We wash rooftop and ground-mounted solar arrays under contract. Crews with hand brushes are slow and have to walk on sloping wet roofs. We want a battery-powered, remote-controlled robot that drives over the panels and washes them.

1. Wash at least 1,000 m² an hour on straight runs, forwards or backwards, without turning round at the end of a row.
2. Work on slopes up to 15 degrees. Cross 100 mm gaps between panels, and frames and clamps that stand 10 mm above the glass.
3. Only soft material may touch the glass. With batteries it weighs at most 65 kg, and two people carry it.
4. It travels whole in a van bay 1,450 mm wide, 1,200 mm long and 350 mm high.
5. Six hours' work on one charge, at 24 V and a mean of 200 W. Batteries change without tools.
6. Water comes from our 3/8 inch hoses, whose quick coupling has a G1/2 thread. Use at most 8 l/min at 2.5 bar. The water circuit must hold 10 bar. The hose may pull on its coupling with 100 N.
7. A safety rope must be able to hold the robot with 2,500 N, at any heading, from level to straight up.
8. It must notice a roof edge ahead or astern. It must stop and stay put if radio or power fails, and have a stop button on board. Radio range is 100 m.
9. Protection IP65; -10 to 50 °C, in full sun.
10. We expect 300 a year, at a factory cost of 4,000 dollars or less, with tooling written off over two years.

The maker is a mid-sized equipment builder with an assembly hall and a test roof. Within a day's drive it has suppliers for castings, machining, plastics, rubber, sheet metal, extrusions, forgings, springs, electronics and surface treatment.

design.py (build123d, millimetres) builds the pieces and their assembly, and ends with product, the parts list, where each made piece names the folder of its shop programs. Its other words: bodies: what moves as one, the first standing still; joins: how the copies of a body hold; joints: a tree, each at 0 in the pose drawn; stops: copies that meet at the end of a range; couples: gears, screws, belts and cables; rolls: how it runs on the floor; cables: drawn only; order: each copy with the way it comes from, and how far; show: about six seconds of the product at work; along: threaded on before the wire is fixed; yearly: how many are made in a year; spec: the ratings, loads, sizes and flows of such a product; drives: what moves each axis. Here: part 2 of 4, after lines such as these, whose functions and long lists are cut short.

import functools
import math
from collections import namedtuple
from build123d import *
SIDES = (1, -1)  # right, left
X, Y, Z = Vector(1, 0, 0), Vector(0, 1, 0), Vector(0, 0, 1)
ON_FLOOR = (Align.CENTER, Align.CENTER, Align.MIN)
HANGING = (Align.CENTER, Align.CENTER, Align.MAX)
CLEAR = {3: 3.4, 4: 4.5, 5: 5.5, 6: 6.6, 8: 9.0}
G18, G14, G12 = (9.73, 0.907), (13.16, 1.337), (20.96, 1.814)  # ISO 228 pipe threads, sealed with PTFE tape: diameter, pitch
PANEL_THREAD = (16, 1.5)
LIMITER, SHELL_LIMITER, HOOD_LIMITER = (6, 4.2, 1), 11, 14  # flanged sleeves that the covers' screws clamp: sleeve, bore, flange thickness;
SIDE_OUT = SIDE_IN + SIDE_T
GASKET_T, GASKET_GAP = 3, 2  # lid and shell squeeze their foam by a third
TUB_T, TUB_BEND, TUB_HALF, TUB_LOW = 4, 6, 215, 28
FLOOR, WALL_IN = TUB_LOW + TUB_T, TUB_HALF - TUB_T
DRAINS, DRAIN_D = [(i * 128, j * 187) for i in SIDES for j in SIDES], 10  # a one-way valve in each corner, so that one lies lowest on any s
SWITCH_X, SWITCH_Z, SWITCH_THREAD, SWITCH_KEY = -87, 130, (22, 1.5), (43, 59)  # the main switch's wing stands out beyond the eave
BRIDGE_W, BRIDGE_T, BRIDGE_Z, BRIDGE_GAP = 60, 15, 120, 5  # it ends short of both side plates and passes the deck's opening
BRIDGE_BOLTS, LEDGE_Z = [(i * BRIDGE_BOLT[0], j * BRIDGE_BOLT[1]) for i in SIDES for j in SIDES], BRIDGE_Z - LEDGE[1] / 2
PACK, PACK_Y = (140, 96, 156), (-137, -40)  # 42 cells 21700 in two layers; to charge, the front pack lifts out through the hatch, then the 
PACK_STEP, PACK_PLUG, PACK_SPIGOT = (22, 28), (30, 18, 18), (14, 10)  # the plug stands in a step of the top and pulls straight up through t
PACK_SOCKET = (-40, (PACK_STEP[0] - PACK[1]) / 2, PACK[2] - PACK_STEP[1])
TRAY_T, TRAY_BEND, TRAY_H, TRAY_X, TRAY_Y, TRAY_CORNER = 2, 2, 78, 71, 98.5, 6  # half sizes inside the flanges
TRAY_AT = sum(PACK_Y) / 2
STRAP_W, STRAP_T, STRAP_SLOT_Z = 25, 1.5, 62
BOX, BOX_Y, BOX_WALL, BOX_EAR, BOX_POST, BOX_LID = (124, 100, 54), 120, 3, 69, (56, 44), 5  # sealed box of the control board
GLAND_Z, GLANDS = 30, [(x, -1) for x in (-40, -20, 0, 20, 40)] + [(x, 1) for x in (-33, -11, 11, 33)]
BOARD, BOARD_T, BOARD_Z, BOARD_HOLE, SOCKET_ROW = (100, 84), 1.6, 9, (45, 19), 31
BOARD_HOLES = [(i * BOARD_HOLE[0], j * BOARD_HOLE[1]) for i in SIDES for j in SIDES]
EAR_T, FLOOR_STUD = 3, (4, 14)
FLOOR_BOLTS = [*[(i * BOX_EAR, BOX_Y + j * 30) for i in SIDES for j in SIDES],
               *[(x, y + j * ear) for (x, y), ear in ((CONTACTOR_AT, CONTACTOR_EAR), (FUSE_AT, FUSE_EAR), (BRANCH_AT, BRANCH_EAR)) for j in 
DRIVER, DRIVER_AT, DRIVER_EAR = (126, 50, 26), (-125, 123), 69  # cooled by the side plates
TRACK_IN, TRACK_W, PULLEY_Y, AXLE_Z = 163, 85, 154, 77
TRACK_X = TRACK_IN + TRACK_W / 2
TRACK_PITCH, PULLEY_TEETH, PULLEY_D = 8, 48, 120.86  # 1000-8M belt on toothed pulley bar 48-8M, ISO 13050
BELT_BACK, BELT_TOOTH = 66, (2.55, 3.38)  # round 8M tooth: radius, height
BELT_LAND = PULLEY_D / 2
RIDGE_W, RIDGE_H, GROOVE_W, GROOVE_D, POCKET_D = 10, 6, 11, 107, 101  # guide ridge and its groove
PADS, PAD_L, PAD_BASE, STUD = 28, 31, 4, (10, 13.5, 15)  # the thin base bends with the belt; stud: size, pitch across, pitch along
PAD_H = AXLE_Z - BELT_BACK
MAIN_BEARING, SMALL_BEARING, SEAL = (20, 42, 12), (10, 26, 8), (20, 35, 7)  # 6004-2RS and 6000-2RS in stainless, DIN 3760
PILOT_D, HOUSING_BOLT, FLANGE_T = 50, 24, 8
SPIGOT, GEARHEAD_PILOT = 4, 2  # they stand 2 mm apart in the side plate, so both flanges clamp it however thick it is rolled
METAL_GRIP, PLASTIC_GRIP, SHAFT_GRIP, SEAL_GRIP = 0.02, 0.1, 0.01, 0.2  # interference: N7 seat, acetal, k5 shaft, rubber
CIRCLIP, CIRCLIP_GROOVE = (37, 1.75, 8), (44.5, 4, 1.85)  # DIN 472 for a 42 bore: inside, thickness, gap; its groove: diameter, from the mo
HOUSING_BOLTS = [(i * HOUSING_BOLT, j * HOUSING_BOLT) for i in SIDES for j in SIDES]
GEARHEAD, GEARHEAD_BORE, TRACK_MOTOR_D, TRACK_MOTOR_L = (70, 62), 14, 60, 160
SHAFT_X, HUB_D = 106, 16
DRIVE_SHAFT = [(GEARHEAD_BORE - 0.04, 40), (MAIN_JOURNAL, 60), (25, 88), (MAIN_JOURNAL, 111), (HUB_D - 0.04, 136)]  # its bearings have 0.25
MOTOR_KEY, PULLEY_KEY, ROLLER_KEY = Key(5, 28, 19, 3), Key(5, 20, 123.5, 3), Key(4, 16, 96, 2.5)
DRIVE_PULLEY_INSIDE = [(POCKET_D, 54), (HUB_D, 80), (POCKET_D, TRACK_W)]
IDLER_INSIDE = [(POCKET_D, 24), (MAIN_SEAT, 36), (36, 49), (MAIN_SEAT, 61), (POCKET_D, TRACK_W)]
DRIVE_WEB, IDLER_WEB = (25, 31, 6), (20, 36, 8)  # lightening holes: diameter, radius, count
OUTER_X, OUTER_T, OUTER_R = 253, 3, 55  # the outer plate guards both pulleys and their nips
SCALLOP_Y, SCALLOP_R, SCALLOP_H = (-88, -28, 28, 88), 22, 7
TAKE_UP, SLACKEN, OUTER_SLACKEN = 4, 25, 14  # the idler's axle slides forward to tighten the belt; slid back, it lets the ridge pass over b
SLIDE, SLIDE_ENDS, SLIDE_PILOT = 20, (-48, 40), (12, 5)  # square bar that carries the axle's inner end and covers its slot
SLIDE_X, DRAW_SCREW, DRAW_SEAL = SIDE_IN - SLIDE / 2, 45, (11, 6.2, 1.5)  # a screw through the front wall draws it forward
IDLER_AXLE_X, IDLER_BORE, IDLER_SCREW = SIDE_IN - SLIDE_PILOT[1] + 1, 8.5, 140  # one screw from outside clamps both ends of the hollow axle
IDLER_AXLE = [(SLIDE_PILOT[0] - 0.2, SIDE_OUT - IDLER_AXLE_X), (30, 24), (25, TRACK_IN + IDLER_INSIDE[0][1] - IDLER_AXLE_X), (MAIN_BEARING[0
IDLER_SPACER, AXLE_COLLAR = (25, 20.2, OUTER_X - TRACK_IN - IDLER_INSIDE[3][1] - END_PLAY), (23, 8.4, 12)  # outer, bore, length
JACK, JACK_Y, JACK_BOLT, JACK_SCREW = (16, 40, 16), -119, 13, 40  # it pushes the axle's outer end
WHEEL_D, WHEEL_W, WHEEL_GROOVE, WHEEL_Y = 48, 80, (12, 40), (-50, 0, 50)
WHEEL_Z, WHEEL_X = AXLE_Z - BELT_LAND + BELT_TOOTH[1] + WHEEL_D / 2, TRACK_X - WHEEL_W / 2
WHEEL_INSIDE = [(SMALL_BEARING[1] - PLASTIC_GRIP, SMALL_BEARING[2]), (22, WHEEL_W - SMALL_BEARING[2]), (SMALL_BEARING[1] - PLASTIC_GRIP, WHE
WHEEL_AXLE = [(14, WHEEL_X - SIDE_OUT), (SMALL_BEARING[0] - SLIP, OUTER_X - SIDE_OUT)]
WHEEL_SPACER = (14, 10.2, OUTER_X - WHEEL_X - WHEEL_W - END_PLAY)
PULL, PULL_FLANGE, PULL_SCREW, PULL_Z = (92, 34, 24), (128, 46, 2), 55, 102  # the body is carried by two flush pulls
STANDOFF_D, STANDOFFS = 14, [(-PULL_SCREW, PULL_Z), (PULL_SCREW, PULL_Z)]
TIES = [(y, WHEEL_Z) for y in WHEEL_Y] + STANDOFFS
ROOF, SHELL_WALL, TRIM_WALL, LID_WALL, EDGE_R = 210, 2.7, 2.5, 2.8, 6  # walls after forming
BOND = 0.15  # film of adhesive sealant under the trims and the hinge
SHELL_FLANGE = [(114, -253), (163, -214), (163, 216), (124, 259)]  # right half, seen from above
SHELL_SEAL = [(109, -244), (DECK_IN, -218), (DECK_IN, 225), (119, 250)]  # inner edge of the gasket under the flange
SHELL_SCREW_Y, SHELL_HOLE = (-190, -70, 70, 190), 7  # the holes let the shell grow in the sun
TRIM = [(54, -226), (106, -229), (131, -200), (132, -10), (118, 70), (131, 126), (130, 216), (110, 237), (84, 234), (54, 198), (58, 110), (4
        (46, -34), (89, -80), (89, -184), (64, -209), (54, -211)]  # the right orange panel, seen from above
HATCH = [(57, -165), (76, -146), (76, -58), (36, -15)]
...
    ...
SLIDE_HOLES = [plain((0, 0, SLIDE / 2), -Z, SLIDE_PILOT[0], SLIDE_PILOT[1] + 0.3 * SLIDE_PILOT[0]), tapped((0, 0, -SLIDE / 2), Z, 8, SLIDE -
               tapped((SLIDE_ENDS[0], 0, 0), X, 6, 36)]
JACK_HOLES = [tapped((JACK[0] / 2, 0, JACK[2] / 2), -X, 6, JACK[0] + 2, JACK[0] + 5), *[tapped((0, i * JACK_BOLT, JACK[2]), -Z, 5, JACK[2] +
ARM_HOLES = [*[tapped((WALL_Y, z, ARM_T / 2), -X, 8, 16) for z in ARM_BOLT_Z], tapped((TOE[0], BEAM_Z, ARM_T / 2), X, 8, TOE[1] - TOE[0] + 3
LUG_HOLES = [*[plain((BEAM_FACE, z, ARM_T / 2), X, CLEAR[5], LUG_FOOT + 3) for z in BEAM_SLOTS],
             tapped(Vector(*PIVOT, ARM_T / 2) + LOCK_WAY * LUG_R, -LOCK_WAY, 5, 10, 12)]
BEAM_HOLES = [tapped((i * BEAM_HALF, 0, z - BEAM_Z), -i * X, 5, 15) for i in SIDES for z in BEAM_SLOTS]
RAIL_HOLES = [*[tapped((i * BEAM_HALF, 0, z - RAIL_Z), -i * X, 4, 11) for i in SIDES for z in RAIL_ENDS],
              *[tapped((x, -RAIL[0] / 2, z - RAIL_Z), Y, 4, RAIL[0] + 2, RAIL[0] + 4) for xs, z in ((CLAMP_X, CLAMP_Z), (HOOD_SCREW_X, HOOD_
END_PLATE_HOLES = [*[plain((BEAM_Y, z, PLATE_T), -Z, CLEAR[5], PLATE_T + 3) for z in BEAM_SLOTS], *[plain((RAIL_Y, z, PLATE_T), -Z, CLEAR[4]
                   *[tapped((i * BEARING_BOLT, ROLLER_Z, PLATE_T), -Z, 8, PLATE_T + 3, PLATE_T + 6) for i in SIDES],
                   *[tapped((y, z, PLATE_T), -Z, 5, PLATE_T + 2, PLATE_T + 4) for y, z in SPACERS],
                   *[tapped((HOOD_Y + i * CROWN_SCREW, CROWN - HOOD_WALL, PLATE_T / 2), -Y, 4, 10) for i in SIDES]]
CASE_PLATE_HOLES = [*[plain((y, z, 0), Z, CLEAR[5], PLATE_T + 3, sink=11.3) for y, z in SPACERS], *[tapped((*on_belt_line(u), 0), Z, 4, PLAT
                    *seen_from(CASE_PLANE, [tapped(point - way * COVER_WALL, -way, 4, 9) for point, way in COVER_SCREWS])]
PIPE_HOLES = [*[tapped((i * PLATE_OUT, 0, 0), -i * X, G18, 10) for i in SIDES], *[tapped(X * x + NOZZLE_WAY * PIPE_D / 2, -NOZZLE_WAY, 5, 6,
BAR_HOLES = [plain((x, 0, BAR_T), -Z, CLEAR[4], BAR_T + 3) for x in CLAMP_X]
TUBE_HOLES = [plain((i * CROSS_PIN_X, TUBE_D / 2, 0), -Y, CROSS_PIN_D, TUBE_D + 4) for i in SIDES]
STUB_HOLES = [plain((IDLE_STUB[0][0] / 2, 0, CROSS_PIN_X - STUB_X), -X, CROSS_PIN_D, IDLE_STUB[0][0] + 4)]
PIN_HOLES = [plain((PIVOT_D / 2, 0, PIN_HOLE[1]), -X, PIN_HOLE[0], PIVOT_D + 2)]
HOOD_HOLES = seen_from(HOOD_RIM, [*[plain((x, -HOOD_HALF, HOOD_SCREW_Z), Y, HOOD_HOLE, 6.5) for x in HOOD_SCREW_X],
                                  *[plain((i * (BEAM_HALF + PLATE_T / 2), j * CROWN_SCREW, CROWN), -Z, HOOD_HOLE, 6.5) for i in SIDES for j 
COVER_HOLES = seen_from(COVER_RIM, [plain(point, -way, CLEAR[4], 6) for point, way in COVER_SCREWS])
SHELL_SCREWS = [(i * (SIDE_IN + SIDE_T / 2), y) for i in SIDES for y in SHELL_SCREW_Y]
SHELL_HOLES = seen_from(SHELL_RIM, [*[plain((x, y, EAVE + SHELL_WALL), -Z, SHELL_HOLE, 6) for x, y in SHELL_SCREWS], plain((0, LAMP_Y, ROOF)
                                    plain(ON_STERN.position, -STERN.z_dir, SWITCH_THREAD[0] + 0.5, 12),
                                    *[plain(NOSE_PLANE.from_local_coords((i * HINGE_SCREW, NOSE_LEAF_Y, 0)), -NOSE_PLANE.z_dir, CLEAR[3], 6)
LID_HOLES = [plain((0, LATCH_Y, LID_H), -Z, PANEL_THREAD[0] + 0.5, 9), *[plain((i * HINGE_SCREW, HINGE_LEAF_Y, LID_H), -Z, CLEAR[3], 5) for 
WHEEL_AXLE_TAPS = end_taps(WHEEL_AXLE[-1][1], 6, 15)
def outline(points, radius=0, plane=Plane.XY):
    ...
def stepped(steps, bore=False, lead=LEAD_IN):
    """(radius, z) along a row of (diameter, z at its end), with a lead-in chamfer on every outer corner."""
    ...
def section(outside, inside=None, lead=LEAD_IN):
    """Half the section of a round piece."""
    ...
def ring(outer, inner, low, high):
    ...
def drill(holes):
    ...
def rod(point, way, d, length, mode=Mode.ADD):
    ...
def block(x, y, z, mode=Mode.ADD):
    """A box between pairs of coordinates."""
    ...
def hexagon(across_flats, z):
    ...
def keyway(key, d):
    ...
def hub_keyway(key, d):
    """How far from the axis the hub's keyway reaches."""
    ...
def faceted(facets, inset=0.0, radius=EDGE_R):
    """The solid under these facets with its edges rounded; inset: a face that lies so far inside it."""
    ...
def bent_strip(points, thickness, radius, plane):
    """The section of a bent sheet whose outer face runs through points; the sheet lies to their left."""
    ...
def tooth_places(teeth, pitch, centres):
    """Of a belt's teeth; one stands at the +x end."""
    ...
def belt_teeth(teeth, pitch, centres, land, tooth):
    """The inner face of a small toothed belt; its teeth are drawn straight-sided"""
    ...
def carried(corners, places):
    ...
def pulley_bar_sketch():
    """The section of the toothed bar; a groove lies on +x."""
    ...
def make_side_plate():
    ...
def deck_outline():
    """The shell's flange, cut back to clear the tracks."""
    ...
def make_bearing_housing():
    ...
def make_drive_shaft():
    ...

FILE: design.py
def web_holes(inside, web):
    low, high, (d, radius, count) = inside[0][1], inside[-2][1], web
    return [plain(place.position + Z * high, -Z, d, high - low + 9) for place in PolarLocations(radius, count, 180 / count).local_locations]


def track_pulley(inside, web):
    with BuildPart() as pulley:
        extrude(pulley_bar_sketch(), TRACK_W, dir=Z)
        revolve(outline([(0, 0), *stepped(inside, True), (0, TRACK_W)], plane=Plane.XZ), Axis.Z, mode=Mode.SUBTRACT)
        revolve(ring(PULLEY_D + 2, GROOVE_D, (TRACK_W - GROOVE_W) / 2, (TRACK_W + GROOVE_W) / 2), Axis.Z, mode=Mode.SUBTRACT)
        drill(web_holes(inside, web))
    return pulley.part


def make_drive_pulley():
    with BuildPart() as pulley:
        add(track_pulley(DRIVE_PULLEY_INSIDE, DRIVE_WEB))
        block((0, hub_keyway(PULLEY_KEY, HUB_D)), (-PULLEY_KEY.w / 2, PULLEY_KEY.w / 2), (0, TRACK_W), Mode.SUBTRACT)
    return pulley.part


def make_idler_pulley():
    return track_pulley(IDLER_INSIDE, IDLER_WEB)


def make_idler_axle():
    with BuildPart() as axle:
        revolve(section(IDLER_AXLE), Axis.Z)
        drill([plain((0, 0, IDLER_AXLE[-1][1]), -Z, IDLER_BORE, IDLER_AXLE[-1][1] + 4, IDLER_BORE + 0.6)])
    return axle.part


def make_axle_slide():
    """Its origin lies on the idler's axis; x points to the rear, z to the side plate."""
    with BuildPart() as slide:
        block(SLIDE_ENDS, (-SLIDE / 2, SLIDE / 2), (-SLIDE / 2, SLIDE / 2))
        drill(SLIDE_HOLES)
    return slide.part


def sleeve(outer, bore, length, lead=0.3):
    with BuildPart() as part:
        revolve(section([(outer, length)], [(bore, length)], lead), Axis.Z)
    return part.part


def make_idler_spacer():
    return sleeve(*IDLER_SPACER)


def make_axle_collar():
    return sleeve(*AXLE_COLLAR)


def make_wheel_spacer():
    return sleeve(*WHEEL_SPACER)


def make_case_spacer():
    return sleeve(*SPACER)


def make_jack_block():
    with BuildPart() as jack:
        Box(*JACK, align=ON_FLOOR)
        drill(JACK_HOLES)
    return jack.part


def make_support_wheel():
    with BuildPart() as wheel:
        revolve(section([(WHEEL_D, WHEEL_W)], WHEEL_INSIDE), Axis.Z)
        revolve(ring(WHEEL_D + 2, WHEEL_GROOVE[1], (WHEEL_W - WHEEL_GROOVE[0]) / 2, (WHEEL_W + WHEEL_GROOVE[0]) / 2), Axis.Z, mode=Mode.SUBTRACT)
    return wheel.part


def make_wheel_axle():
    with BuildPart() as axle:
        revolve(section(WHEEL_AXLE), Axis.Z)
        drill(WHEEL_AXLE_TAPS)
    return axle.part


def make_standoff():
    with BuildPart() as standoff:
        revolve(section([(STANDOFF_D, OUTER_X - SIDE_OUT)]), Axis.Z)
        drill(WHEEL_AXLE_TAPS)
    return standoff.part


def outer_plate_sketch():
    low = AXLE_Z - OUTER_R
    with BuildSketch() as sketch:
        with Locations((0, AXLE_Z)):
            SlotCenterToCenter(2 * PULLEY_Y, 2 * OUTER_R)
        with Locations(*[(y, low + SCALLOP_H - SCALLOP_R) for y in SCALLOP_Y]):
            Circle(SCALLOP_R, mode=Mode.SUBTRACT)
        fillet([v for v in sketch.vertices() if v.Y < low + 0.01 and abs(v.X) < PULLEY_Y - 1], 10)
        with Locations(((OUTER_SLACKEN - TAKE_UP) / 2 - PULLEY_Y, AXLE_Z)):
            SlotCenterToCenter(OUTER_SLACKEN + TAKE_UP, CLEAR[8], mode=Mode.SUBTRACT)
        with Locations((0, PULL_Z)):
            RectangleRounded(PULL[0] + 1, PULL[1] + 1, 8, mode=Mode.SUBTRACT)
        with Locations(*[(JACK_Y, AXLE_Z + i * JACK_BOLT) for i in SIDES]):
            Circle(CLEAR[5] / 2, mode=Mode.SUBTRACT)
        with Locations(*TIES):
            Circle(CLEAR[6] / 2, mode=Mode.SUBTRACT)
    return sketch.sketch


def make_outer_plate():
    with BuildPart() as plate:
        extrude(outer_plate_sketch(), OUTER_T)
    return plate.part


def make_track_pad():
    with BuildPart() as pad:
        with BuildSketch():
            RectangleRounded(TRACK_W, PAD_L, 2)
        extrude(amount=PAD_BASE, taper=2)
        with BuildSketch(Plane.XY.offset(PAD_BASE)):
            with GridLocations(STUD[1], STUD[2], 6, 2):
                Rectangle(STUD[0], STUD[0] + 2)
        extrude(amount=PAD_H - PAD_BASE, taper=8)
    return pad.part


def make_track_belt():
    """The back has a flat land under each pad."""
    radius, height = BELT_TOOTH
    with BuildPart() as belt:
        with BuildSketch(Plane.XY.offset(-TRACK_W / 2)):
            add(outline(carried([(BELT_BACK, -PAD_L / 2), (BELT_BACK, PAD_L / 2)], PAD_PLACES)))
            SlotCenterToCenter(2 * PULLEY_Y, PULLEY_D + 0.04, mode=Mode.SUBTRACT)
            with Locations(*[place * Pos(BELT_LAND, 0) for place in tooth_places(PULLEY_TEETH, TRACK_PITCH, 2 * PULLEY_Y)]):
                SlotOverall(2 * height, 2 * radius)
        extrude(amount=TRACK_W)
        with BuildSketch(Plane.XY.offset(-RIDGE_W / 2)):
            SlotCenterToCenter(2 * PULLEY_Y, PULLEY_D + 1)
            SlotCenterToCenter(2 * PULLEY_Y, PULLEY_D - 2 * RIDGE_H, mode=Mode.SUBTRACT)
        extrude(amount=RIDGE_W)
    return belt.part


# ================================================================ shell, trim and lid: vacuum-formed, drawn on the plane where they are trimmed
@functools.cache
def shell_form(inset):
    with BuildPart() as form:
        add(SHELL_RIM.to_local_coords(faceted(SHELL_FACETS, inset)))
        add(SHELL_RIM.to_local_coords(faceted(CHIN_FACETS, inset)))
        split(bisect_by=Plane.XY.offset(-6))
    return form.part


def hatch_from_above():
    return outline([tuple(LID_PLANE.from_local_coords(p))[:2] for p in both_halves(HATCH)], 8)


def flange_sketch():
    return outline(both_halves(SHELL_FLANGE), 10)


def make_shell():
    with BuildPart() as shell:
        add(shell_form(0))
        split(bisect_by=Plane.XY)
        extrude(flange_sketch(), SHELL_WALL)
        add(shell_form(SHELL_WALL), mode=Mode.SUBTRACT)
        extrude(hatch_from_above(), ROOF, mode=Mode.SUBTRACT)
        rod((0, SWIVEL_Y, 0), Z, ROOF_HOLE, ROOF, Mode.SUBTRACT)
        drill(SHELL_HOLES)
    return shell.part


def shell_gasket_sketch():
    with BuildSketch() as sketch:
        add(deck_outline())
        add(outline(both_halves(SHELL_SEAL), 8), mode=Mode.SUBTRACT)
        with Locations(*SHELL_SCREWS):
            Circle(SHELL_HOLE / 2, mode=Mode.SUBTRACT)
    return sketch.sketch


def make_shell_gasket():
    with BuildPart() as gasket:
        extrude(shell_gasket_sketch(), GASKET_T)
    return gasket.part


def trim_sketch(side):
    return outline([(side * x, y) for x, y in TRIM], 5)


def make_right_trim():
    with BuildPart() as trim:
        add(shell_form(-BOND - TRIM_WALL))
        add(shell_form(-BOND), mode=Mode.SUBTRACT)
        extrude(trim_sketch(1), ROOF, mode=Mode.INTERSECT)
    return trim.part


def make_left_trim():
    with BuildPart() as trim:
        add(mirror(make_right_trim(), Plane.YZ, mode=Mode.PRIVATE))
    return trim.part


def lid_form(inset):
    return faceted(LID_FACETS, inset)


def make_lid():
    with BuildPart() as lid:
        add(lid_form(0))
        add(lid_form(LID_WALL), mode=Mode.SUBTRACT)
        split(bisect_by=Plane.XY)
        drill(LID_HOLES)
    return lid.part


def gasket_sketch():
    with BuildSketch() as sketch:
        add(outline(LID_OUTLINE, 6))
        add(outline(both_halves(HATCH), 8), mode=Mode.SUBTRACT)
    return sketch.sketch


def make_lid_gasket():
    with BuildPart() as gasket:
        extrude(gasket_sketch(), GASKET_T)
    return gasket.part


# ================================================================ head
@functools.cache
def hood_form(inset):
    with BuildPart() as form:
        add(HOOD_RIM.to_local_coords(faceted(HOOD_FACETS, inset)))
        add(HOOD_RIM.to_local_coords(faceted(HUMP_FACETS, inset)))
        split(bisect_by=Plane.XY.offset(-6))
    return form.part


def hood_slot_sketch():
    with BuildSketch() as sketch:
        with Locations((0, HOOD_RIM.to_local_coords(Vector(0, 0, HUMP_SECTION[0][1])).Y)):
            SlotOverall(*HOOD_SLOT)
    return sketch.sketch


def make_hood():
    with BuildPart() as hood:
        add(hood_form(0))
        split(bisect_by=Plane.XY)
        add(hood_form(HOOD_WALL), mode=Mode.SUBTRACT)
        extrude(hood_slot_sketch(), CROWN, mode=Mode.SUBTRACT)
        drill(HOOD_HOLES)
    return hood.part


@functools.cache
def cover_form(inset):
    with BuildPart() as form:
        add(COVER_RIM.to_local_coords(faceted(COVER_FACETS, inset)))
        add(COVER_RIM.to_local_coords(faceted(BAND_FACETS, inset)))
        split(bisect_by=Plane.XY.offset(-6))
    return form.part


def cover_notch_sketch():
    """The corner that the hood stands in."""
    edge = COVER_RIM.to_local_coords(Vector(0, COVER_CUT[1], COVER_TOP)).Y
    return outline([(COVER_CUT[0], -20), (-410, -20), (-410, edge), (COVER_CUT[0], edge)], 7)


def make_drive_cover():
    with BuildPart() as cover:
        add(cover_form(0))
        split(bisect_by=Plane.XY)
        add(cover_form(COVER_WALL), mode=Mode.SUBTRACT)
        extrude(cover_notch_sketch(), COVER_TOP, mode=Mode.SUBTRACT)
        drill(COVER_HOLES)
    return cover.part


def beam_section():
    """The outline, and the void between the two cores."""
    w, h = BEAM[0] / 2, BEAM[1] / 2
    slot = [*[(-a, b) for a, b in T_SLOT], *reversed(T_SLOT)]
    half = [(w, -h), *[(w - depth, z - BEAM_Z + a) for z in BEAM_SLOTS for a, depth in slot], (w, h), *[(-a, h - depth) for a, depth in slot]]
    void = both_halves([(2.8, -6.1), (6.2, -2.7), (8.2, -2.7), (8.2, 2.7), (6.2, 2.7), (2.8, 6.1)])
    return half + [(-y, -z) for y, z in half], void


def make_head_beam():
    with BuildPart() as beam:
        with BuildSketch(Plane.YZ):
            add(outline(beam_section()[0]))
            add(outline(beam_section()[1]), mode=Mode.SUBTRACT)
            with Locations(*[(0, z - BEAM_Z) for z in BEAM_SLOTS]):
                Circle(BEAM_PORT / 2, mode=Mode.SUBTRACT)
        extrude(amount=BEAM_HALF, both=True)
        drill(BEAM_HOLES)
    return beam.part


def make_front_rail():
    with BuildPart() as rail:
        Box(2 * BEAM_HALF, *RAIL)
        drill(RAIL_HOLES)
    return rail.part


def end_plate_sketch():
    with BuildSketch() as sketch:
        add(outline(END_PLATE, 5))
        with Locations((0, ROLLER_Z)):
            Circle(IDLE_STUB[1][0] / 2 + 2, mode=Mode.SUBTRACT)
    return sketch.sketch


def make_end_plate():
    with BuildPart() as plate:
        extrude(end_plate_sketch(), PLATE_T)
        drill(END_PLATE_HOLES)
    return plate.part


def case_plate_sketch():
    """The motor slides in slots along the belt, which tightens it; a spanner reaches its screws behind the pulley."""
    with BuildSketch() as sketch:
        add(outline(CASE_PLATE, 5))
        with Locations((0, ROLLER_Z)):
            Circle(11, mode=Mode.SUBTRACT)
        with Locations(on_belt_line(BRUSH_CENTRES)):
            SlotCenterToCenter(MOTOR_SLIDE, MOTOR_PILOT + 0.4, BRUSH_RISE, mode=Mode.SUBTRACT)
    return sketch.sketch


def motor_slots_sketch():
    with BuildSketch() as sketch:
        with Locations(*[on_belt_line(BRUSH_CENTRES + u, v) for u, v in MOTOR_BOLTS]):
            SlotCenterToCenter(MOTOR_SLIDE, CLEAR[4], BRUSH_RISE)
    return sketch.sketch


def make_case_plate():
    with BuildPart() as plate:
        extrude(case_plate_sketch(), PLATE_T)
        extrude(motor_slots_sketch(), PLATE_T, mode=Mode.SUBTRACT)
        drill(CASE_PLATE_HOLES)
    return plate.part


def case_form(inset):
    small, large = (r - inset for r in CASE_R)
    lean = math.degrees(math.asin((large - small) / BRUSH_CENTRES))
    with BuildPart() as form:
        with BuildSketch():
            with BuildLine():
                roller_end = CenterArc((0, 0), small, 90 + lean, 180 - 2 * lean)
                motor_end = CenterArc((BRUSH_CENTRES, 0), large, -90 - lean, 180 + 2 * lean)
                Line(roller_end @ 1, motor_end @ 0)
                Line(motor_end @ 1, roller_end @ 0)
            make_face()
        extrude(amount=CASE_H - inset, taper=CASE_DRAFT)
        fillet(form.edges().group_by(Axis.Z)[-1], 4 - inset)
    return form.part

def case_bosses():
    with BuildPart() as bosses:
        with Locations(*[(u, 0) for u in CASE_BOSSES]):
            Cone(4.3, 4.9, CASE_H - 1, align=ON_FLOOR)
    return bosses.part


def case_pins():
    with BuildPart() as pins:
        with Locations(*[(u, 0) for u in CASE_BOSSES]):
            Cone(2.6, CLEAR[4] / 2, CASE_H, align=ON_FLOOR)
    return pins.part


def make_belt_case():
    with BuildPart() as case:
        add(case_form(0))
        add(case_form(CASE_WALL), mode=Mode.SUBTRACT)
        add(case_bosses())
        add(case_pins(), mode=Mode.SUBTRACT)
    return case.part


def make_roller_tube():
    with BuildPart() as tube:
        rod((-ROLLER_L / 2, 0, 0), X, TUBE_D, ROLLER_L)
        rod((-ROLLER_L / 2, 0, 0), X, TUBE_D - 2 * TUBE_WALL, ROLLER_L, Mode.SUBTRACT)
        drill(TUBE_HOLES)
    return tube.part


def make_idle_stub():
    with BuildPart() as stub:
        revolve(section(IDLE_STUB), Axis.Z)
        drill([plain((0, 0, 0), Z, *STUB_HOLLOW), *STUB_HOLES])
    return stub.part


def make_drive_stub():
    with BuildPart() as stub:
        revolve(section(DRIVE_STUB), Axis.Z)
        keyway(ROLLER_KEY, 12)
        drill([plain((0, 0, 0), Z, *STUB_HOLLOW), *STUB_HOLES])
    return stub.part


def flap_sketch():
    with BuildSketch() as sketch:
        add(outline(both_halves([(PLATE_OUT, z) for z in FLAP_Z]), 2))
        with Locations(*[(x, CLAMP_Z) for x in CLAMP_X]):
            Circle(CLEAR[4] / 2, mode=Mode.SUBTRACT)
    return sketch.sketch


def make_splash_flap():
    with BuildPart() as flap:
        extrude(flap_sketch(), FLAP_T)
    return flap.part


def make_clamp_bar():
    with BuildPart() as bar:
        Box(2 * PLATE_OUT, BAR_H, BAR_T, align=ON_FLOOR)
        drill(BAR_HOLES)
    return bar.part


def make_spray_pipe():
    with BuildPart() as pipe:
        rod((-PLATE_OUT, 0, 0), X, PIPE_D, 2 * PLATE_OUT)
        rod((-PLATE_OUT, 0, 0), X, PIPE_BORE, 2 * PLATE_OUT, Mode.SUBTRACT)
        drill(PIPE_HOLES)
    return pipe.part


def make_rear_guard():
    with BuildPart() as guard:
        extrude(bent_strip([(GUARD_Y, GUARD_TOP), (GUARD_Y, BEAM_TOP), (BEAM_FACE, BEAM_TOP)], GUARD_T, GUARD_T, Plane.YZ), GUARD_HALF, both=True)
        for x in GUARD_X:
            rod((x, BEAM_Y, BEAM_TOP), Z, CLEAR[5], GUARD_T, Mode.SUBTRACT)
    return guard.part


def make_sensor_bracket():
    with BuildPart() as bracket:
        path = [(BAR_FACE, BRACKET_Z[0]), (BAR_FACE, BRACKET_Z[1]), (BAR_FACE - BRACKET_OUT, BRACKET_Z[1])]
        extrude(bent_strip(path, BRACKET_T, BRACKET_T, Plane.YZ), BRACKET_W / 2, both=True)
        for i in SIDES:
            rod((i * BRACKET_SCREW, BAR_FACE, CLAMP_Z), -Y, CLEAR[4], BRACKET_T, Mode.SUBTRACT)
            rod((i * SENSOR_SCREW, SENSOR_Y, BRACKET_Z[1]), -Z, CLEAR[3], BRACKET_T, Mode.SUBTRACT)
        with BuildSketch(Plane.XY.offset(BRACKET_Z[1])):
            with Locations((0, WINDOW_Y)):
                SlotOverall(*BRACKET_WINDOW)
        extrude(amount=-BRACKET_T, mode=Mode.SUBTRACT)
    return bracket.part


def head_arm_sketch():
    """The nose over the beam carries the buffer, the toe under the pivot the height screw."""
    tip, throat = NOSE_UNDER
    points = [(WALL_Y, 88), (WALL_Y, 140), (138, 140), (tip[0], tip[1] + 11), tip, throat, (TOE[0], 80), (TOE[0], TOE[2]), (TOE[1], TOE[2]), (TOE[1], 78), (128, 88)]
    with BuildSketch() as sketch:
        add(outline(points))
        inner = [throat, (TOE[0], 80), (TOE[1], 78), (128, 88)]
        fillet([v for v in sketch.vertices() if any(math.dist((v.X, v.Y), p) < 1e-4 for p in inner)], 6)
        fillet([v for v in sketch.vertices() if any(math.dist((v.X, v.Y), p) < 1e-4 for p in points)], 1)
    return sketch.sketch


def make_head_arm():
    with BuildPart() as arm:
        extrude(head_arm_sketch(), ARM_T)
        rod((*PIVOT, 0), Z, BUSH_D, ARM_T, Mode.SUBTRACT)
        drill(ARM_HOLES)
    return arm.part


def head_lug_sketch():
    foot, low, (y, z) = BEAM_FACE + LUG_FOOT, BEAM_Z - BEAM[1] / 2, PIVOT
    heel, knee = (BEAM_FACE, BEAM_TOP + 12), (foot, BEAM_TOP - 2)
    with BuildSketch() as sketch:
        with BuildLine():
            nose = CenterArc(PIVOT, LUG_R, -50, 175)
            Polyline(nose @ 1, heel, (BEAM_FACE, low), (foot, low), knee, nose @ 0)
        make_face()
        fillet([v for v in sketch.vertices() if math.dist((v.X, v.Y), knee) < 1e-4], 6)
    return sketch.sketch


def make_head_lug():
    with BuildPart() as lug:
        extrude(head_lug_sketch(), ARM_T, dir=Z)
        rod((*PIVOT, 0), Z, PIVOT_D, ARM_T, Mode.SUBTRACT)
        drill(LUG_HOLES)
    return lug.part


def make_pivot_bush():
    with BuildPart() as bush:
        revolve(section(PIVOT_BUSH, [(BUSH_BORE, PIVOT_BUSH[-1][1])], 0.3), Axis.Z)
    return bush.part


def make_pivot_pin():
    with BuildPart() as pin:
        revolve(section(PIVOT_PIN), Axis.Z)
        drill(PIN_HOLES)
    return pin.part


# ================================================================ bought parts
HEX_KEY, SPANNER = {3: 2.5, 4: 3, 5: 4, 6: 5, 8: 6}, {4: 7, 6: 10, 8: 13, 16: 24, 22: 27}


@functools.cache
def screw(standard, d, length):
    tip = min(0.12 * d, 0.6)
    shank = [(0, -length), (d / 2 - tip, -length), (d / 2, tip - length)]
    cap, button = {3: 5.5, 4: 7, 5: 8.5, 6: 10, 8: 13}[d] / 2, {3: 5.7, 4: 7.6, 5: 9.5, 6: 10.5, 8: 14}[d] / 2
    head, key = {"ISO4762": ([(d / 2, 0), (cap, 0), (cap, 0.9 * d), (0.9 * cap, d), (0, d)], HEX_KEY[d]),
                 "ISO7380": ([(d / 2, 0), (button, 0), (button, 0.08 * d), (0.8 * button, 0.35 * d), (0.42 * d, 0.55 * d), (0, 0.55 * d)], 0.62 * d),
                 "ISO10642": ([(d / 2, -0.62 * d), (1.12 * d, 0), (0, 0)], 0.6 * d),
                 "ISO4026": ([(d / 2, 0), (0, 0)], d / 2),
                 "ISO4017": ([(d / 2, 0), (0, 0)], 0)}[standard]
    with BuildPart() as part:
        revolve(outline(shank + head, plane=Plane.XZ), Axis.Z)
        if key:
            extrude(hexagon(key, head[-1][1]), -0.4 * d, mode=Mode.SUBTRACT)
        else:
            extrude(hexagon(SPANNER[d], 0), {4: 2.8, 8: 5.3}[d])
    return part.part


@functools.cache
def nut(d, height, collar=0):
    with BuildPart() as part:
        extrude(hexagon(SPANNER[d], 0), height)
        if collar:
            rod((0, 0, height), Z, 0.9 * SPANNER[d], collar)
        rod((0, 0, 0), Z, d, height + collar, Mode.SUBTRACT)
    return part.part


@functools.cache
def washer(outer, bore, thickness):
    with BuildPart() as part:
        revolve(ring(outer, bore, 0, thickness), Axis.Z)
    return part.part


def bearing_rings(size):
    """The row of balls, which ties the rings together along the axis, is drawn as a ridge on the inner ring"""
    bore, outer, width = size
    land, balls = (bore + 0.22 * (outer - bore)) / 2, 0.05 * (outer - bore)

    def race(gap):
        r, low, high = land + gap, width / 4 - gap, 3 * width / 4 + gap
        return [(r, 0), (r, low), (r + balls, low), (r + balls, high), (r, high), (r, width)]

    rings = []
    for d, gap in ((bore, 0), (outer, 0.05)):
        with BuildPart() as part:
            revolve(outline([(d / 2, 0), *race(gap), (d / 2, width)], plane=Plane.XZ), Axis.Z)
        rings.append(part.part)
    return rings


def make_circlip():
    """Drawn of one width"""
    inner, thickness, gap = CIRCLIP
    with BuildPart() as clip:
        revolve(ring(CIRCLIP_GROOVE[0], inner, 0, thickness), Axis.Z)
        block((0, CIRCLIP_GROOVE[0]), (-gap / 2, gap / 2), (0, thickness), Mode.SUBTRACT)
    return clip.part


def make_key(key):
    with BuildPart() as part:
        with BuildSketch(Plane((0, 0, key.at), Z, X)):
            SlotOverall(key.length, key.w)
        extrude(amount=key.w)
    return part.part


def make_track_gearmotor():
    size, depth = GEARHEAD
    with BuildPart() as motor:
        with BuildSketch():
            RectangleRounded(size, size, 6)
        extrude(amount=-depth)
        revolve(ring(PILOT_D - 0.04, 36, 0, GEARHEAD_PILOT), Axis.Z)
        rod((-size / 2, 0, -depth / 2), -X, TRACK_MOTOR_D, 90)
        rod((-size / 2, 0, -depth / 2), -X, TRACK_MOTOR_D - 5, TRACK_MOTOR_L - size / 2)  # brake
        rod((0, 0, 0), -Z, 25.1, depth - 4, Mode.SUBTRACT)
        for x, y in HOUSING_BOLTS:
            rod((x, y, 0), -Z, 5, 12, Mode.SUBTRACT)
    return motor.part


def make_gearhead_output():
    with BuildPart() as output:
        revolve(ring(25, GEARHEAD_BORE, 4 - GEARHEAD[1], 0), Axis.Z)
        block((0, hub_keyway(MOTOR_KEY, GEARHEAD_BORE)), (-MOTOR_KEY.w / 2, MOTOR_KEY.w / 2), (-GEARHEAD[1], 0), Mode.SUBTRACT)
    return output.part


def make_brush_gearmotor():
    with BuildPart() as motor:
        revolve(outline([(0, -BRUSH_MOTOR_L), (25, -BRUSH_MOTOR_L), (BRUSH_MOTOR_D / 2, 3 - BRUSH_MOTOR_L), (BRUSH_MOTOR_D / 2, -46), (26, -46), (26, 0),
                         (MOTOR_PILOT / 2, 0), (MOTOR_PILOT / 2, 3), (6.05, 3), (6.05, -20), (0, -20)], plane=Plane.XZ), Axis.Z)
        for x, y in MOTOR_BOLTS:
            rod((x, y, 0), -Z, 4, 10, Mode.SUBTRACT)
    return motor.part


def make_brush_motor_shaft():
    with BuildPart() as shaft:
        rod((0, 0, -20), Z, 11.98, 20 + STUB_X + DRIVE_STUB[-1][1] - CASE_X)
        with Locations((6 - ROLLER_KEY.depth, 0, STUB_X - CASE_X)):
            add(make_key(ROLLER_KEY))
    return shaft.part


def make_brush_pulley():
    width = BRUSH_BELT_W + 2
    with BuildPart() as pulley:
        with BuildSketch(Plane.XY.offset(1)):
            Circle(BRUSH_LAND)
            with PolarLocations(0, BRUSH_TEETH):
                Polygon((BRUSH_LAND - 2.2, -0.85), (BRUSH_LAND + 0.2, -1.55), (BRUSH_LAND + 0.2, 1.55), (BRUSH_LAND - 2.2, 0.85), align=None, mode=Mode.SUBTRACT)
        extrude(amount=width)
        for z in (0, width + 1):
            rod((0, 0, z), Z, 43, 1)
        rod((0, 0, width + 2), Z, 26, 8)
        rod((0, 0, 0), Z, 12, width + 10, Mode.SUBTRACT)
        block((0, hub_keyway(ROLLER_KEY, 12)), (-ROLLER_KEY.w / 2, ROLLER_KEY.w / 2), (0, width + 10), Mode.SUBTRACT)
        rod((0, 0, PULLEY_SCREW), -X, 4, 14, Mode.SUBTRACT)
    return pulley.part


def make_brush_belt():
    with BuildPart() as belt:
        with BuildSketch():
            SlotCenterToCenter(BRUSH_CENTRES, 2 * (BRUSH_LAND + 1.7))
            add(belt_teeth(BRUSH_TEETH, BRUSH_PITCH, BRUSH_CENTRES, BRUSH_LAND, BRUSH_TOOTH), mode=Mode.SUBTRACT)
        extrude(amount=BRUSH_BELT_W)
    return belt.part


def make_roller_brush():
    """Nylon tufts on a polypropylene core; each row is drawn as one strip"""
    with BuildPart() as brush:
        with BuildSketch(Plane.YZ):
            with PolarLocations(0, TUFT_ROWS):
                Polygon((25, -1.8), (ROLLER_Z + 1, -6), (ROLLER_Z + 1, 6), (25, 1.8), align=None)
            Circle(27)
            Circle(ROLLER_Z, mode=Mode.INTERSECT)
            Circle(TUBE_D / 2 + 0.1, mode=Mode.SUBTRACT)
        extrude(amount=ROLLER_L / 2, both=True)
        with BuildSketch(Plane.XZ):
            with Locations(*[(i * CROSS_PIN_X, 0) for i in SIDES]):
                SlotOverall(CORE_SLOT, CROSS_PIN_D + 0.1)
        extrude(amount=ROLLER_D, both=True, mode=Mode.SUBTRACT)
    return brush.part


def make_flange_bearing():
    with BuildPart() as housing:
        add(extrude(outline([(BEARING_BOLT + 22, 0), (0, 30), (-BEARING_BOLT - 22, 0), (0, -30)], 10), BEARING_EAR, mode=Mode.PRIVATE))
        Cylinder(24, 16, align=ON_FLOOR)
        rod((0, 0, 0), Z, INSERT_D + 0.1, 16, Mode.SUBTRACT)
        for i in SIDES:
            rod((i * BEARING_BOLT, 0, 0), Z, 10, BEARING_EAR, Mode.SUBTRACT)
    return housing.part


def make_bearing_insert():
    with BuildPart() as insert:
        revolve(ring(INSERT_D, 20, 0.5, 22.5), Axis.Z)
        rod((0, 0, INSERT_SCREW), Y, 5, 16, Mode.SUBTRACT)
    return insert.part


def make_t_nut():
    """z points out of the slot."""
    with BuildPart() as t_nut:
        extrude(outline(both_halves([(2.9, -0.6), (2.9, -1.8), (5.1, -1.8), (5.1, -3.4), (3.1, -5.4)]), plane=Plane.YZ), 5.5, both=True)
        rod((0, 0, 0), -Z, 5, 6, Mode.SUBTRACT)
    return t_nut.part


def make_buffer():
    with BuildPart() as foot:
        Cone(4.2, BUFFER[0] / 2, BUFFER[1], align=HANGING)
    return foot.part


def make_ring_clip():
    with BuildPart() as clip:
        rod((-9, 0, 0), X, 2.5, 19)
        with Locations(Pos(16.5, 0, 0) * Rot(90, 0, 0) * Rot(90, 0, 0)):
            Torus(7.5, 0.8)
    return clip.part


def make_pipe_clip():
    with BuildPart() as clip:
        rod((-6, PIPE_Y, PIPE_Z), X, PIPE_D + 3.8, 12)
        block((-6, 6), (BAR_FACE - CLIP_T, BAR_FACE), (CLAMP_Z - 6, PIPE_Z + 3))
        rod((-6, PIPE_Y, PIPE_Z), X, PIPE_D, 12, Mode.SUBTRACT)
        rod((0, BAR_FACE, CLAMP_Z), -Y, CLEAR[4], CLIP_T, Mode.SUBTRACT)
    return clip.part


def make_line_clip(d):
    with BuildPart() as clip:
        rod((-6, TIE_Y, TIE_Z), X, d + 4, 12)
        block((-6, 6), (BEAM_FACE, BEAM_FACE + TIE_T), (TIE_Z, BEAM_SLOTS[1] + 7))
        block((-6, 6), (BEAM_FACE, TIE_Y), (TIE_Z - 2, TIE_Z + 2))
        rod((-6, TIE_Y, TIE_Z), X, d, 12, Mode.SUBTRACT)
        rod((0, BEAM_FACE, BEAM_SLOTS[1]), Y, CLEAR[5], TIE_T, Mode.SUBTRACT)
    return clip.part


def make_flush_pull():
    with BuildPart() as pull:
        with BuildSketch():
            RectangleRounded(*PULL_FLANGE[:2], 8)
            with GridLocations(2 * PULL_SCREW, 0, 2, 1):
                Circle(CLEAR[6] / 2, mode=Mode.SUBTRACT)
        extrude(amount=PULL_FLANGE[2])
        with BuildSketch():
            RectangleRounded(*PULL[:2], 8)
        extrude(amount=-PULL[2])
        with BuildSketch(Plane.XY.offset(PULL_FLANGE[2])):
            RectangleRounded(PULL[0] - 4, PULL[1] - 4, 6)
        extrude(amount=-PULL[2], mode=Mode.SUBTRACT)
    return pull.part


def make_limiter(flange, wall):
    d, bore, thickness = LIMITER
    with BuildPart() as limiter:
        revolve(ring(flange, bore, 0, thickness), Axis.Z)
        revolve(ring(d, bore, -wall, 0), Axis.Z)
    return limiter.part


def make_floor_stud():
    with BuildPart() as stud:
        rod((0, 0, 0), Z, *FLOOR_STUD)
        chamfer(stud.edges().group_by(Axis.Z)[-1], 0.45)
    return stud.part


def make_nozzle():
    with BuildPart() as nozzle:
        rod((0, 0, 0), -Z, 5, NOZZLE_THREAD)
        extrude(hexagon(8, 0), 5)
        rod((0, 0, 5), Z, 6.5, 6.5)
        rod((0, 0, 9), -Z, 2.5, 9 + NOZZLE_THREAD, Mode.SUBTRACT)
        rod((0, 0, 9), Z, ORIFICE, 2, Mode.SUBTRACT)
        block((-4, 4), (-0.5, 0.5), (10, 11.5), Mode.SUBTRACT)
    return nozzle.part


def make_pipe_plug():
    with BuildPart() as plug:
        rod((0, 0, 0), -Z, G18[0], 7)
        extrude(hexagon(13, 0), 4)
    return plug.part


def make_pipe_elbow():
    with BuildPart() as elbow:
        rod((0, 0, 0), -Z, G18[0], 7)
        extrude(hexagon(13, 0), 4)
        rod((0, 0, 4), Z, 12, 14)
        rod((0, 0, 11), X, 13, 14)
        rod((0, 0, -7), Z, 6, 21, Mode.SUBTRACT)
        rod((0, 0, 11), X, 6, 14, Mode.SUBTRACT)
    return elbow.part


def make_edge_sensor():
    with BuildPart() as sensor:
        with BuildSketch():
            RectangleRounded(*SENSOR[:2], 3)
        extrude(amount=-SENSOR[2])
        rod((0, 0, -SENSOR[2]), -Z, 14, 2)
        for i in SIDES:
            rod((i * SENSOR_SCREW, 0, 0), -Z, 3, 7, Mode.SUBTRACT)
    return sensor.part


def make_o_ring(size):
    with BuildPart() as o_ring:
        Torus(sum(size) / 2, size[1] / 2)
    return o_ring.part


def make_drain_valve():
    """z = 0 is the floor's upper face; the beak under it opens only outward."""
    neck = DRAIN_D / 2 + SEAL_GRIP / 2
    with BuildPart() as valve:
        revolve(outline([(3, 1), (neck + 2, 1), (neck + 2, 0), (neck, 0), (neck, -TUB_T), (neck + 0.6, -TUB_T), (1, -TUB_T - 7), (0, -TUB_T - 7), (0, -TUB_T - 6), (3, -TUB_T)],
                        plane=Plane.XZ), Axis.Z)
    return valve.part


def make_hose_coupling():
    with BuildPart() as coupling:
        revolve(outline([(G12[0] / 2, -ARM_ENGAGED), (13, -ARM_ENGAGED), (13, 8), (14, 10), (14, 40), (10.5, 44), (10.5, 58), (5, 58), (5, 0), (G12[0] / 2, 0)], plane=Plane.XZ), Axis.Z)
    return coupling.part


def make_water_tee():
    with BuildPart() as tee:
        rod((0, 0, 0), -Z, G14[0], 10)
        extrude(hexagon(19, 0), 4)
        rod((0, 0, 4), Z, 15, 15)
        rod((-16, 0, 12), X, 14, 32)
        rod((0, 0, -10), Z, 8, 25, Mode.SUBTRACT)
        rod((-16, 0, 12), X, 6, 32, Mode.SUBTRACT)
    return tee.part


def panel_body(thread, collar, behind, ahead):
    """A fitting that goes through a wall from behind; z = 0 is the wall's inner face."""
    with BuildPart() as body:
        rod((0, 0, 0), -Z, collar, behind)
        rod((0, 0, 0), Z, thread[0], ahead)
    return body.part


def make_water_port():
    with BuildPart() as port:
        add(panel_body(PANEL_THREAD, 20, 18, 14))
        rod((0, 0, 14), Z, 14, 16)
        rod((0, 0, -13), Z, 6, 43, Mode.SUBTRACT)
        rod((0, 0, -10), X, 6, 11, Mode.SUBTRACT)
    return port.part


def make_head_plug():
    with BuildPart() as plug:
        revolve(outline([(PANEL_THREAD[0] / 2, -8), (10.5, -8), (10.5, 4), (9, 5), (9, 16), (7, 22), (0, 22), (0, 0), (PANEL_THREAD[0] / 2, 0)], plane=Plane.XZ), Axis.Z)
    return plug.part


def make_main_switch():
    with BuildPart() as switch:
        add(panel_body(SWITCH_THREAD, 32, 34, 13))
        rod((0, 0, 0), Z, 12, SWITCH_KEY[0] + 4)
        block((-3, 3), (-10, 10), SWITCH_KEY)
    return switch.part


def make_stop_button():
    """z = 0 is the face that bears on its seal."""
    with BuildPart() as button:
        rod((0, 0, 0), -Z, SWITCH_THREAD[0], 16)
        rod((0, 0, 0), -Z, 19, STOP_BEHIND)
        revolve(outline([(0, 0), (15, 0), (15, 5), (8, 5), (8, 12), (20, 13), (20, 18), (15, 23), (0, 24)], plane=Plane.XZ), Axis.Z)
    return button.part


def make_lamp():
    with BuildPart() as lamp:
        rod((0, 0, 0), -Z, PANEL_THREAD[0], 16)
        rod((0, 0, 0), Z, 24, 16)
        fillet(lamp.edges().group_by(Axis.Z)[-1], 9)
    return lamp.part


def make_hoist_bolt():
    """z = 0 is the face that bears on the knuckle."""
    with BuildPart() as bolt:
        rod((0, 0, 0), -Z, *HOIST_THREAD)
        rod((0, 0, 0), Z, *HOIST_BASE)
        rod((0, 0, 0), Z, *HOIST_BUSH)
        rod((0, 0, HOIST_BUSH[1]), Z, HOIST_HEAD[0], HOIST_HEAD[1] - HOIST_BUSH[1])
        chamfer(bolt.edges().group_by(Axis.Z)[-1], 2)
        extrude(hexagon(HEX_KEY[HOIST_THREAD[0]], HOIST_HEAD[1]), -5, mode=Mode.SUBTRACT)
    return bolt.part


def make_hoist_swivel():
    """The eye's legs lie on its two shelves when it is folded flat."""
    low, high = HOIST_BASE[1] + 0.05, HOIST_BUSH[1] - 0.05
    with BuildPart() as swivel:
        rod((0, 0, low), Z, HOIST_BODY, high - low)
        block((-BAIL_BAR, BAIL_BAR), (-BAIL_R - 2, BAIL_R + 2), (low, HOIST_PIVOT - BAIL_BAR / 2))
        rod((0, 0, low), Z, HOIST_BUSH[0] + 0.1, high - low, Mode.SUBTRACT)
        for i in SIDES:
            rod((0, i * (HOIST_BUSH[0] / 2 + 1), HOIST_PIVOT), i * Y, BAIL_PIN + 0.1, BAIL_BAR / 2, Mode.SUBTRACT)
    return swivel.part


def make_rope_eye():
    """The hoist ring's bail; its origin lies on its pins."""
    with BuildPart() as eye:
        with BuildSketch(Plane.YZ.offset(BAIL_LEG)):
            with Locations((-BAIL_R, 0)):
                Circle(BAIL_BAR / 2)
        revolve(axis=Axis((BAIL_LEG, 0, 0), Z), revolution_arc=180)
        for i in SIDES:
            rod((0, i * BAIL_R, 0), X, BAIL_BAR, BAIL_LEG)
            rod((0, i * (BAIL_R - BAIL_BAR / 2 - 0.3), 0), i * Y, BAIL_BAR - 0.1, BAIL_BAR + 0.6)
            rod((0, i * BAIL_R, 0), -i * Y, BAIL_PIN, BAIL_R - HOIST_BUSH[0] / 2 - 1.1)
    return eye.part


def make_gland():
    with BuildPart() as gland:
        rod((0, 0, -8), Z, 12, 13.5)
        extrude(hexagon(15, 0), 3.5)
        revolve(outline([(0, 5.5), (8.3, 5.5), (8.3, 16.5), (6, 22), (0, 22)], plane=Plane.XZ), Axis.Z)
        rod((0, 0, -8), Z, 5.5, 30, Mode.SUBTRACT)
    return gland.part


def eared(size, ears):
    """A potted unit that stands on z = 0, with flat ears at these points."""
    with BuildPart() as unit:
        with BuildSketch():
            RectangleRounded(*size[:2], 3)
        extrude(amount=size[2])
        with BuildSketch():
            for x, y in ears:
                across = abs(x) > size[0] / 2
                with Locations((x * 0.75, y) if across else (x, y * 0.75)):
                    SlotCenterToCenter(abs(x if across else y) / 2, 12, 0 if across else 90)
            with Locations(*ears):
                Circle(CLEAR[4] / 2, mode=Mode.SUBTRACT)
        extrude(amount=EAR_T)
    return unit.part


def make_motor_driver():
    with BuildPart() as driver:
        add(eared(DRIVER, [(i * DRIVER_EAR, 0) for i in SIDES]))
        with Locations((0, 0, DRIVER[2])), GridLocations(0, 7, 1, 6):
            Box(DRIVER[0] - 16, 3.5, 4, align=HANGING, mode=Mode.SUBTRACT)
    return driver.part


BOX_POSTS = [(i * BOX_POST[0], j * BOX_POST[1]) for i in SIDES for j in SIDES]


def make_control_box():
    with BuildPart() as box:
        add(eared(BOX, [(x, y - BOX_Y) for x, y in FLOOR_BOLTS[:4]]))
        block(*[(BOX_WALL - size / 2, size / 2 - BOX_WALL) for size in BOX[:2]], (BOX_WALL, BOX[2]), Mode.SUBTRACT)
        for points, top in ((BOX_POSTS, BOX[2]), (BOARD_HOLES, BOARD_Z)):
            for x, y in points:
                rod((x, y, 0), Z, 8 if top == BOX[2] else 6.5, top)
                rod((x, y, top), -Z, 3, 7, Mode.SUBTRACT)
        for x, way in GLANDS:
            rod((x, way * BOX[1] / 2, GLAND_Z), -way * Y, 12, BOX_WALL, Mode.SUBTRACT)
    return box.part


def make_box_lid():
    with BuildPart() as lid:
        with BuildSketch():
            RectangleRounded(*BOX[:2], 3)
            with Locations(*BOX_POSTS):
                Circle(CLEAR[3] / 2, mode=Mode.SUBTRACT)
        extrude(amount=BOX_LID)
    return lid.part


def make_receiver():
    with BuildPart() as receiver:
        Box(46, 28, 14, align=ON_FLOOR)
        rod((-16, 0, 14), Z, 7, 85)  # aerial
    return receiver.part


def make_battery():
    width, depth, height = PACK
    with BuildPart() as pack:
        with BuildSketch():
            RectangleRounded(width, depth, 12)
        extrude(amount=height)
        chamfer(pack.edges().filter_by(Plane.XY), 2)
        block((-width / 2, width / 2), (-depth / 2, PACK_STEP[0] - depth / 2), (PACK_SOCKET[2], height), Mode.SUBTRACT)
        rod(PACK_SOCKET, -Z, *PACK_SPIGOT, Mode.SUBTRACT)
        block((-48, 48), (-20, 28), (height - 6, height), Mode.SUBTRACT)
        block((-48, 48), (-6, 14), (height - 1.5, height))  # lifting loop
    return pack.part


def make_battery_plug():
    """Its rubber spigot grips and seals in the socket; the fin on top is the grip."""
    with BuildPart() as plug:
        Box(*PACK_PLUG, align=ON_FLOOR)
        rod((0, 0, 0), -Z, PACK_SPIGOT[0] + SEAL_GRIP, PACK_SPIGOT[1] - 1)
        block((-2, 2), (-PACK_PLUG[1] / 2, PACK_PLUG[1] / 2), (PACK_PLUG[2], PACK_STEP[1]))
    return plug.part


def make_battery_strap():
    top, end = TRAY_T + PACK[2] + STRAP_T, PACK_Y[1] - TRAY_AT + PACK[1] / 2 + STRAP_T
    hook = STRAP_SLOT_Z + 2.5
    half = [(TRAY_Y + TRAY_T, hook + 10), (TRAY_Y + TRAY_T + STRAP_T, hook + 10), (TRAY_Y + TRAY_T + STRAP_T, hook - STRAP_T), (end - STRAP_T, hook - STRAP_T),
            (end - STRAP_T, top - STRAP_T), (0, top - STRAP_T), (0, top), (end - 1, top), (end, top - 1), (end, hook), (TRAY_Y + TRAY_T, hook)]
    with BuildPart() as strap:
        extrude(outline(half, plane=Plane.YZ), STRAP_W / 2, both=True)
        mirror(about=Plane.XZ)
    return strap.part


def make_hinge_leaf():
    y, z = HINGE_AT
    with BuildPart() as leaf:
        block((-HINGE_W / 2, HINGE_W / 2), (y + 6, HINGE_LEAF_Y + 6), (LID_TOP, LID_TOP + HINGE_T))
        block((-14, 14), (y, y + 7), (z, LID_TOP + HINGE_T))
        rod((-14, y, z), X, 8, 28)
        rod((-14, y, z), X, 4.05, 28, Mode.SUBTRACT)
        for i in SIDES:
            rod((i * HINGE_SCREW, HINGE_LEAF_Y, LID_TOP), Z, 3, HINGE_T, Mode.SUBTRACT)
    return leaf.part


def make_hinge_base():
    """Drawn on the lid's plane; the open leaf lies against the bar between the cheeks."""
    y, z = HINGE_AT
    foot = [LID_PLANE.to_local_coords(NOSE_PLANE.from_local_coords((0, u, v))) for u, v in ((-3, BOND), (-19, BOND), (-19, HINGE_T), (-3, HINGE_T))]
    opened = Pos(0, y, z) * Rot(LID_OPEN, 0, 0)
    stop = [(opened * Pos(0, u, LID_TOP + HINGE_T - z)).position for u in (3, -6)]
    with BuildPart() as base:
        extrude(outline([(p.Y, p.Z) for p in foot], plane=Plane.YZ), HINGE_W / 2, both=True)
        extrude(outline([*[(p.Y, p.Z) for p in stop], (foot[3].Y - 4, foot[3].Z - 4), (stop[1].Y - 4, stop[1].Z - 2), (stop[0].Y - 3, stop[0].Z)], plane=Plane.YZ), 14, both=True)
        for i in SIDES:
            rod((i * 14.1, y, z), i * X, 8, HINGE_W / 2 - 14.1)
            block((i * 21.5, i * HINGE_W / 2), (y - 4, y), (foot[3].Z - 2, z))
            point = LID_PLANE.to_local_coords(NOSE_PLANE.from_local_coords((i * HINGE_SCREW, NOSE_LEAF_Y, 0)))
            rod(point, foot[3] - foot[0], 3, HINGE_T, Mode.SUBTRACT)
        rod((-15, y, z), X, 4, 30)
    return base.part


def make_latch_housing():
    with BuildPart() as housing:
        add(panel_body(PANEL_THREAD, 21, 6, LID_WALL + 3.5))
        rod((0, 0, -6), Z, 10.05, 14, Mode.SUBTRACT)
    return housing.part


def make_latch_cam():
    under = LID_WALL - LID_TOP - SHELL_WALL
    with BuildPart() as cam:
        rod((0, 0, under - 3), Z, 10, LID_WALL + 6.5 - under)
        rod((0, 0, LID_WALL + 3.5), Z, 14, 2)
        block((-1.5, 1.5), (-6.5, 6.5), (LID_WALL + 5, LID_WALL + 10))
        with BuildSketch(Plane.XY.offset(under - CAM_RAMP[0])) as blade:
            with Locations((0, LATCH_CAM / 2 - 3.5)):
                SlotOverall(LATCH_CAM + 7, 14, 90)
        extrude(blade.sketch, CAM_RAMP[0] - 3)
        extrude(blade.sketch, CAM_RAMP[0], taper=90 - CAM_RAMP[1])
    return cam.part


# ================================================================ assembly
def each_head(*places):
    return [head * place for head in HEADS for place in places]


def right_plate(x, thickness, side):
    """A plate at x on the right, or its twin on the left."""
    return upright(x if side > 0 else -x - thickness)


def on_wall(end, x, z, depth=0):
    """On the inside of an end wall, as seen on the front one; z points out."""
    return end * axis((x, -WALL_IN - depth, z), -Y, X)


def on_case(u, x):
    """On the belt line at the head's drive end; z points out and x along the belt."""
    return BELT_LINE * axis((-x, u, 0), -X, Y)


TRACKS = [Pos(side * TRACK_X, 0, AXLE_Z) * upright(0) for side in SIDES]
BEARING_XS = (SHAFT_X + DRIVE_SHAFT[1][1] - MAIN_BEARING[2], SHAFT_X + DRIVE_SHAFT[2][1])
DRIVE_BEARINGS = [outward(s, x, PULLEY_Y, AXLE_Z) for s in SIDES for x in BEARING_XS]
IDLER_BEARINGS = [outward(s, TRACK_IN + z, -PULLEY_Y, AXLE_Z) for s in SIDES for z in (IDLER_INSIDE[0][1], IDLER_INSIDE[2][1])]
SWIVEL_BEARINGS = [Pos(0, SWIVEL_Y, z) for z in SWIVEL_BEARING_Z]
BRIDGE_SEATS = [Pos(x, SWIVEL_Y + y, BRIDGE_Z + BRIDGE_T) for x, y in BRIDGE_BOLTS]
ON_KNUCKLE = SWING * Pos(0, 0, KNUCKLE_TOP)
WHEELS = [(s, y) for s in SIDES for y in WHEEL_Y]
WHEEL_BEARINGS = [outward(s, WHEEL_X + z, y, WHEEL_Z) for s, y in WHEELS for z in (0, WHEEL_INSIDE[1][1])]
JACKS = [outward(s, OUTER_X + OUTER_T, JACK_Y, AXLE_Z) for s in SIDES]
DRAW_SEATS = [axis((s * SLIDE_X, -TUB_HALF, AXLE_Z), -Y, X) for s in SIDES]
PACKS = [Pos(0, y, FLOOR + TRAY_T) for y in PACK_Y]
HUB_END, JACK_TIP = TRACK_IN + DRIVE_PULLEY_INSIDE[1][1], AXLE_COLLAR[0] / 2 - PULLEY_Y - JACK_Y

IN_BOX, UNDER_LID = Pos(0, BOX_Y, FLOOR), ON_LID * Pos(0, LATCH_Y, LID_TOP - LID_WALL)
ROLLER_ENDS = [outward(s, 0, 0, ROLLER_Z) for s in SIDES]  # idle end, drive end
LUG_SLOTS = [axis((s * (LUG_X + ARM_T / 2), BEAM_FACE, z), Y, X) for s in SIDES for z in BEAM_SLOTS]
GUARD_SLOTS = [Pos(x, BEAM_Y, BEAM_TOP) for x in GUARD_X]
TIE_SLOTS = [axis((s * x, BEAM_FACE, BEAM_SLOTS[1]), Y, X) for s in SIDES for x in TIE_X]
T_NUTS = LUG_SLOTS + GUARD_SLOTS + TIE_SLOTS
HINGE_SEATS = [on * axis((i * HINGE_SCREW, y, z), -Z, X) for on, y, z in ((ON_NOSE, NOSE_LEAF_Y, -SHELL_WALL), (ON_LID, HINGE_LEAF_Y, LID_TOP - LID_WALL)) for i in SIDES]
HOOD_SEATS = [Pos(0, HOOD_Y, 0) * HOOD_RIM.location * axis(hole.at, -hole.along) for hole in HOOD_HOLES]
MOTOR_SEATS = [on_case(BRUSH_CENTRES, CASE_OUT) * Pos(u, v, 0) for u, v in MOTOR_BOLTS]
ELBOW = outward(1, PLATE_OUT, PIPE_Y, PIPE_Z) * Rot(0, 0, -ELBOW_DIP)
NOZZLES = [axis(Vector(x, PIPE_Y, PIPE_Z) + NOZZLE_WAY * PIPE_D / 2, NOZZLE_WAY, X) for x in NOZZLE_X]
PINS = [axis((s * (LUG_X + ARM_T + PIVOT_PIN[0][1]), *PIVOT), -s * X, -Z) for s in SIDES]
PIN_LOCKS = [Pos(s * (LUG_X + ARM_T / 2), *PIVOT) * Rot(PIN_LOCK - 90, 0, 0) for s in SIDES]
BRUSH_PULLEYS = [on_case(u, BRUSH_PULLEY_X) for u in (0, BRUSH_CENTRES)]

if __name__ == "__main__":
    side_plate, head_arm, head_lug, end_plate = make_side_plate(), make_head_arm(), make_head_lug(), make_end_plate()
    gearmotor, gearhead_output, housing, drive_shaft = make_track_gearmotor(), make_gearhead_output(), make_bearing_housing(), make_drive_shaft()
    drive_pulley, idler_pulley, idler_axle, idler_spacer = make_drive_pulley(), make_idler_pulley(), make_idler_axle(), make_idler_spacer()
    wheel, wheel_axle, wheel_spacer, standoff = make_support_wheel(), make_wheel_axle(), make_wheel_spacer(), make_standoff()
    jack_block, outer_plate, track_belt, pad = make_jack_block(), make_outer_plate(), make_track_belt(), make_track_pad()
    (main_inner, main_outer), (small_inner, small_outer) = bearing_rings(MAIN_BEARING), bearing_rings(SMALL_BEARING)
    motor_key, pulley_key, roller_key = make_key(MOTOR_KEY), make_key(PULLEY_KEY), make_key(ROLLER_KEY)
    driver, gland, battery, water_port, head_plug = make_motor_driver(), make_gland(), make_battery(), make_water_port(), make_head_plug()
    socket, bush, pivot_pin, ring_clip, buffer = panel_body(PANEL_THREAD, 20, 16, 20), make_pivot_bush(), make_pivot_pin(), make_ring_clip(), make_buffer()
    beam, rail, guard, t_nut, hood, cover = make_head_beam(), make_front_rail(), make_rear_guard(), make_t_nut(), make_hood(), make_drive_cover()
    tube, brush, idle_stub, drive_stub = make_roller_tube(), make_roller_brush(), make_idle_stub(), make_drive_stub()
    flange_bearing, insert, case_spacer, case_plate, belt_case = make_flange_bearing(), make_bearing_insert(), make_case_spacer(), make_case_plate(), make_belt_case()
    brush_motor, motor_shaft, brush_pulley, brush_belt = make_brush_gearmotor(), make_brush_motor_shaft(), make_brush_pulley(), make_brush_belt()
    flap, clamp_bar, pipe, pipe_clip, nozzle = make_splash_flap(), make_clamp_bar(), make_spray_pipe(), make_pipe_clip(), make_nozzle()
    pipe_plug, elbow, bracket, sensor = make_pipe_plug(), make_pipe_elbow(), make_sensor_bracket(), make_edge_sensor()
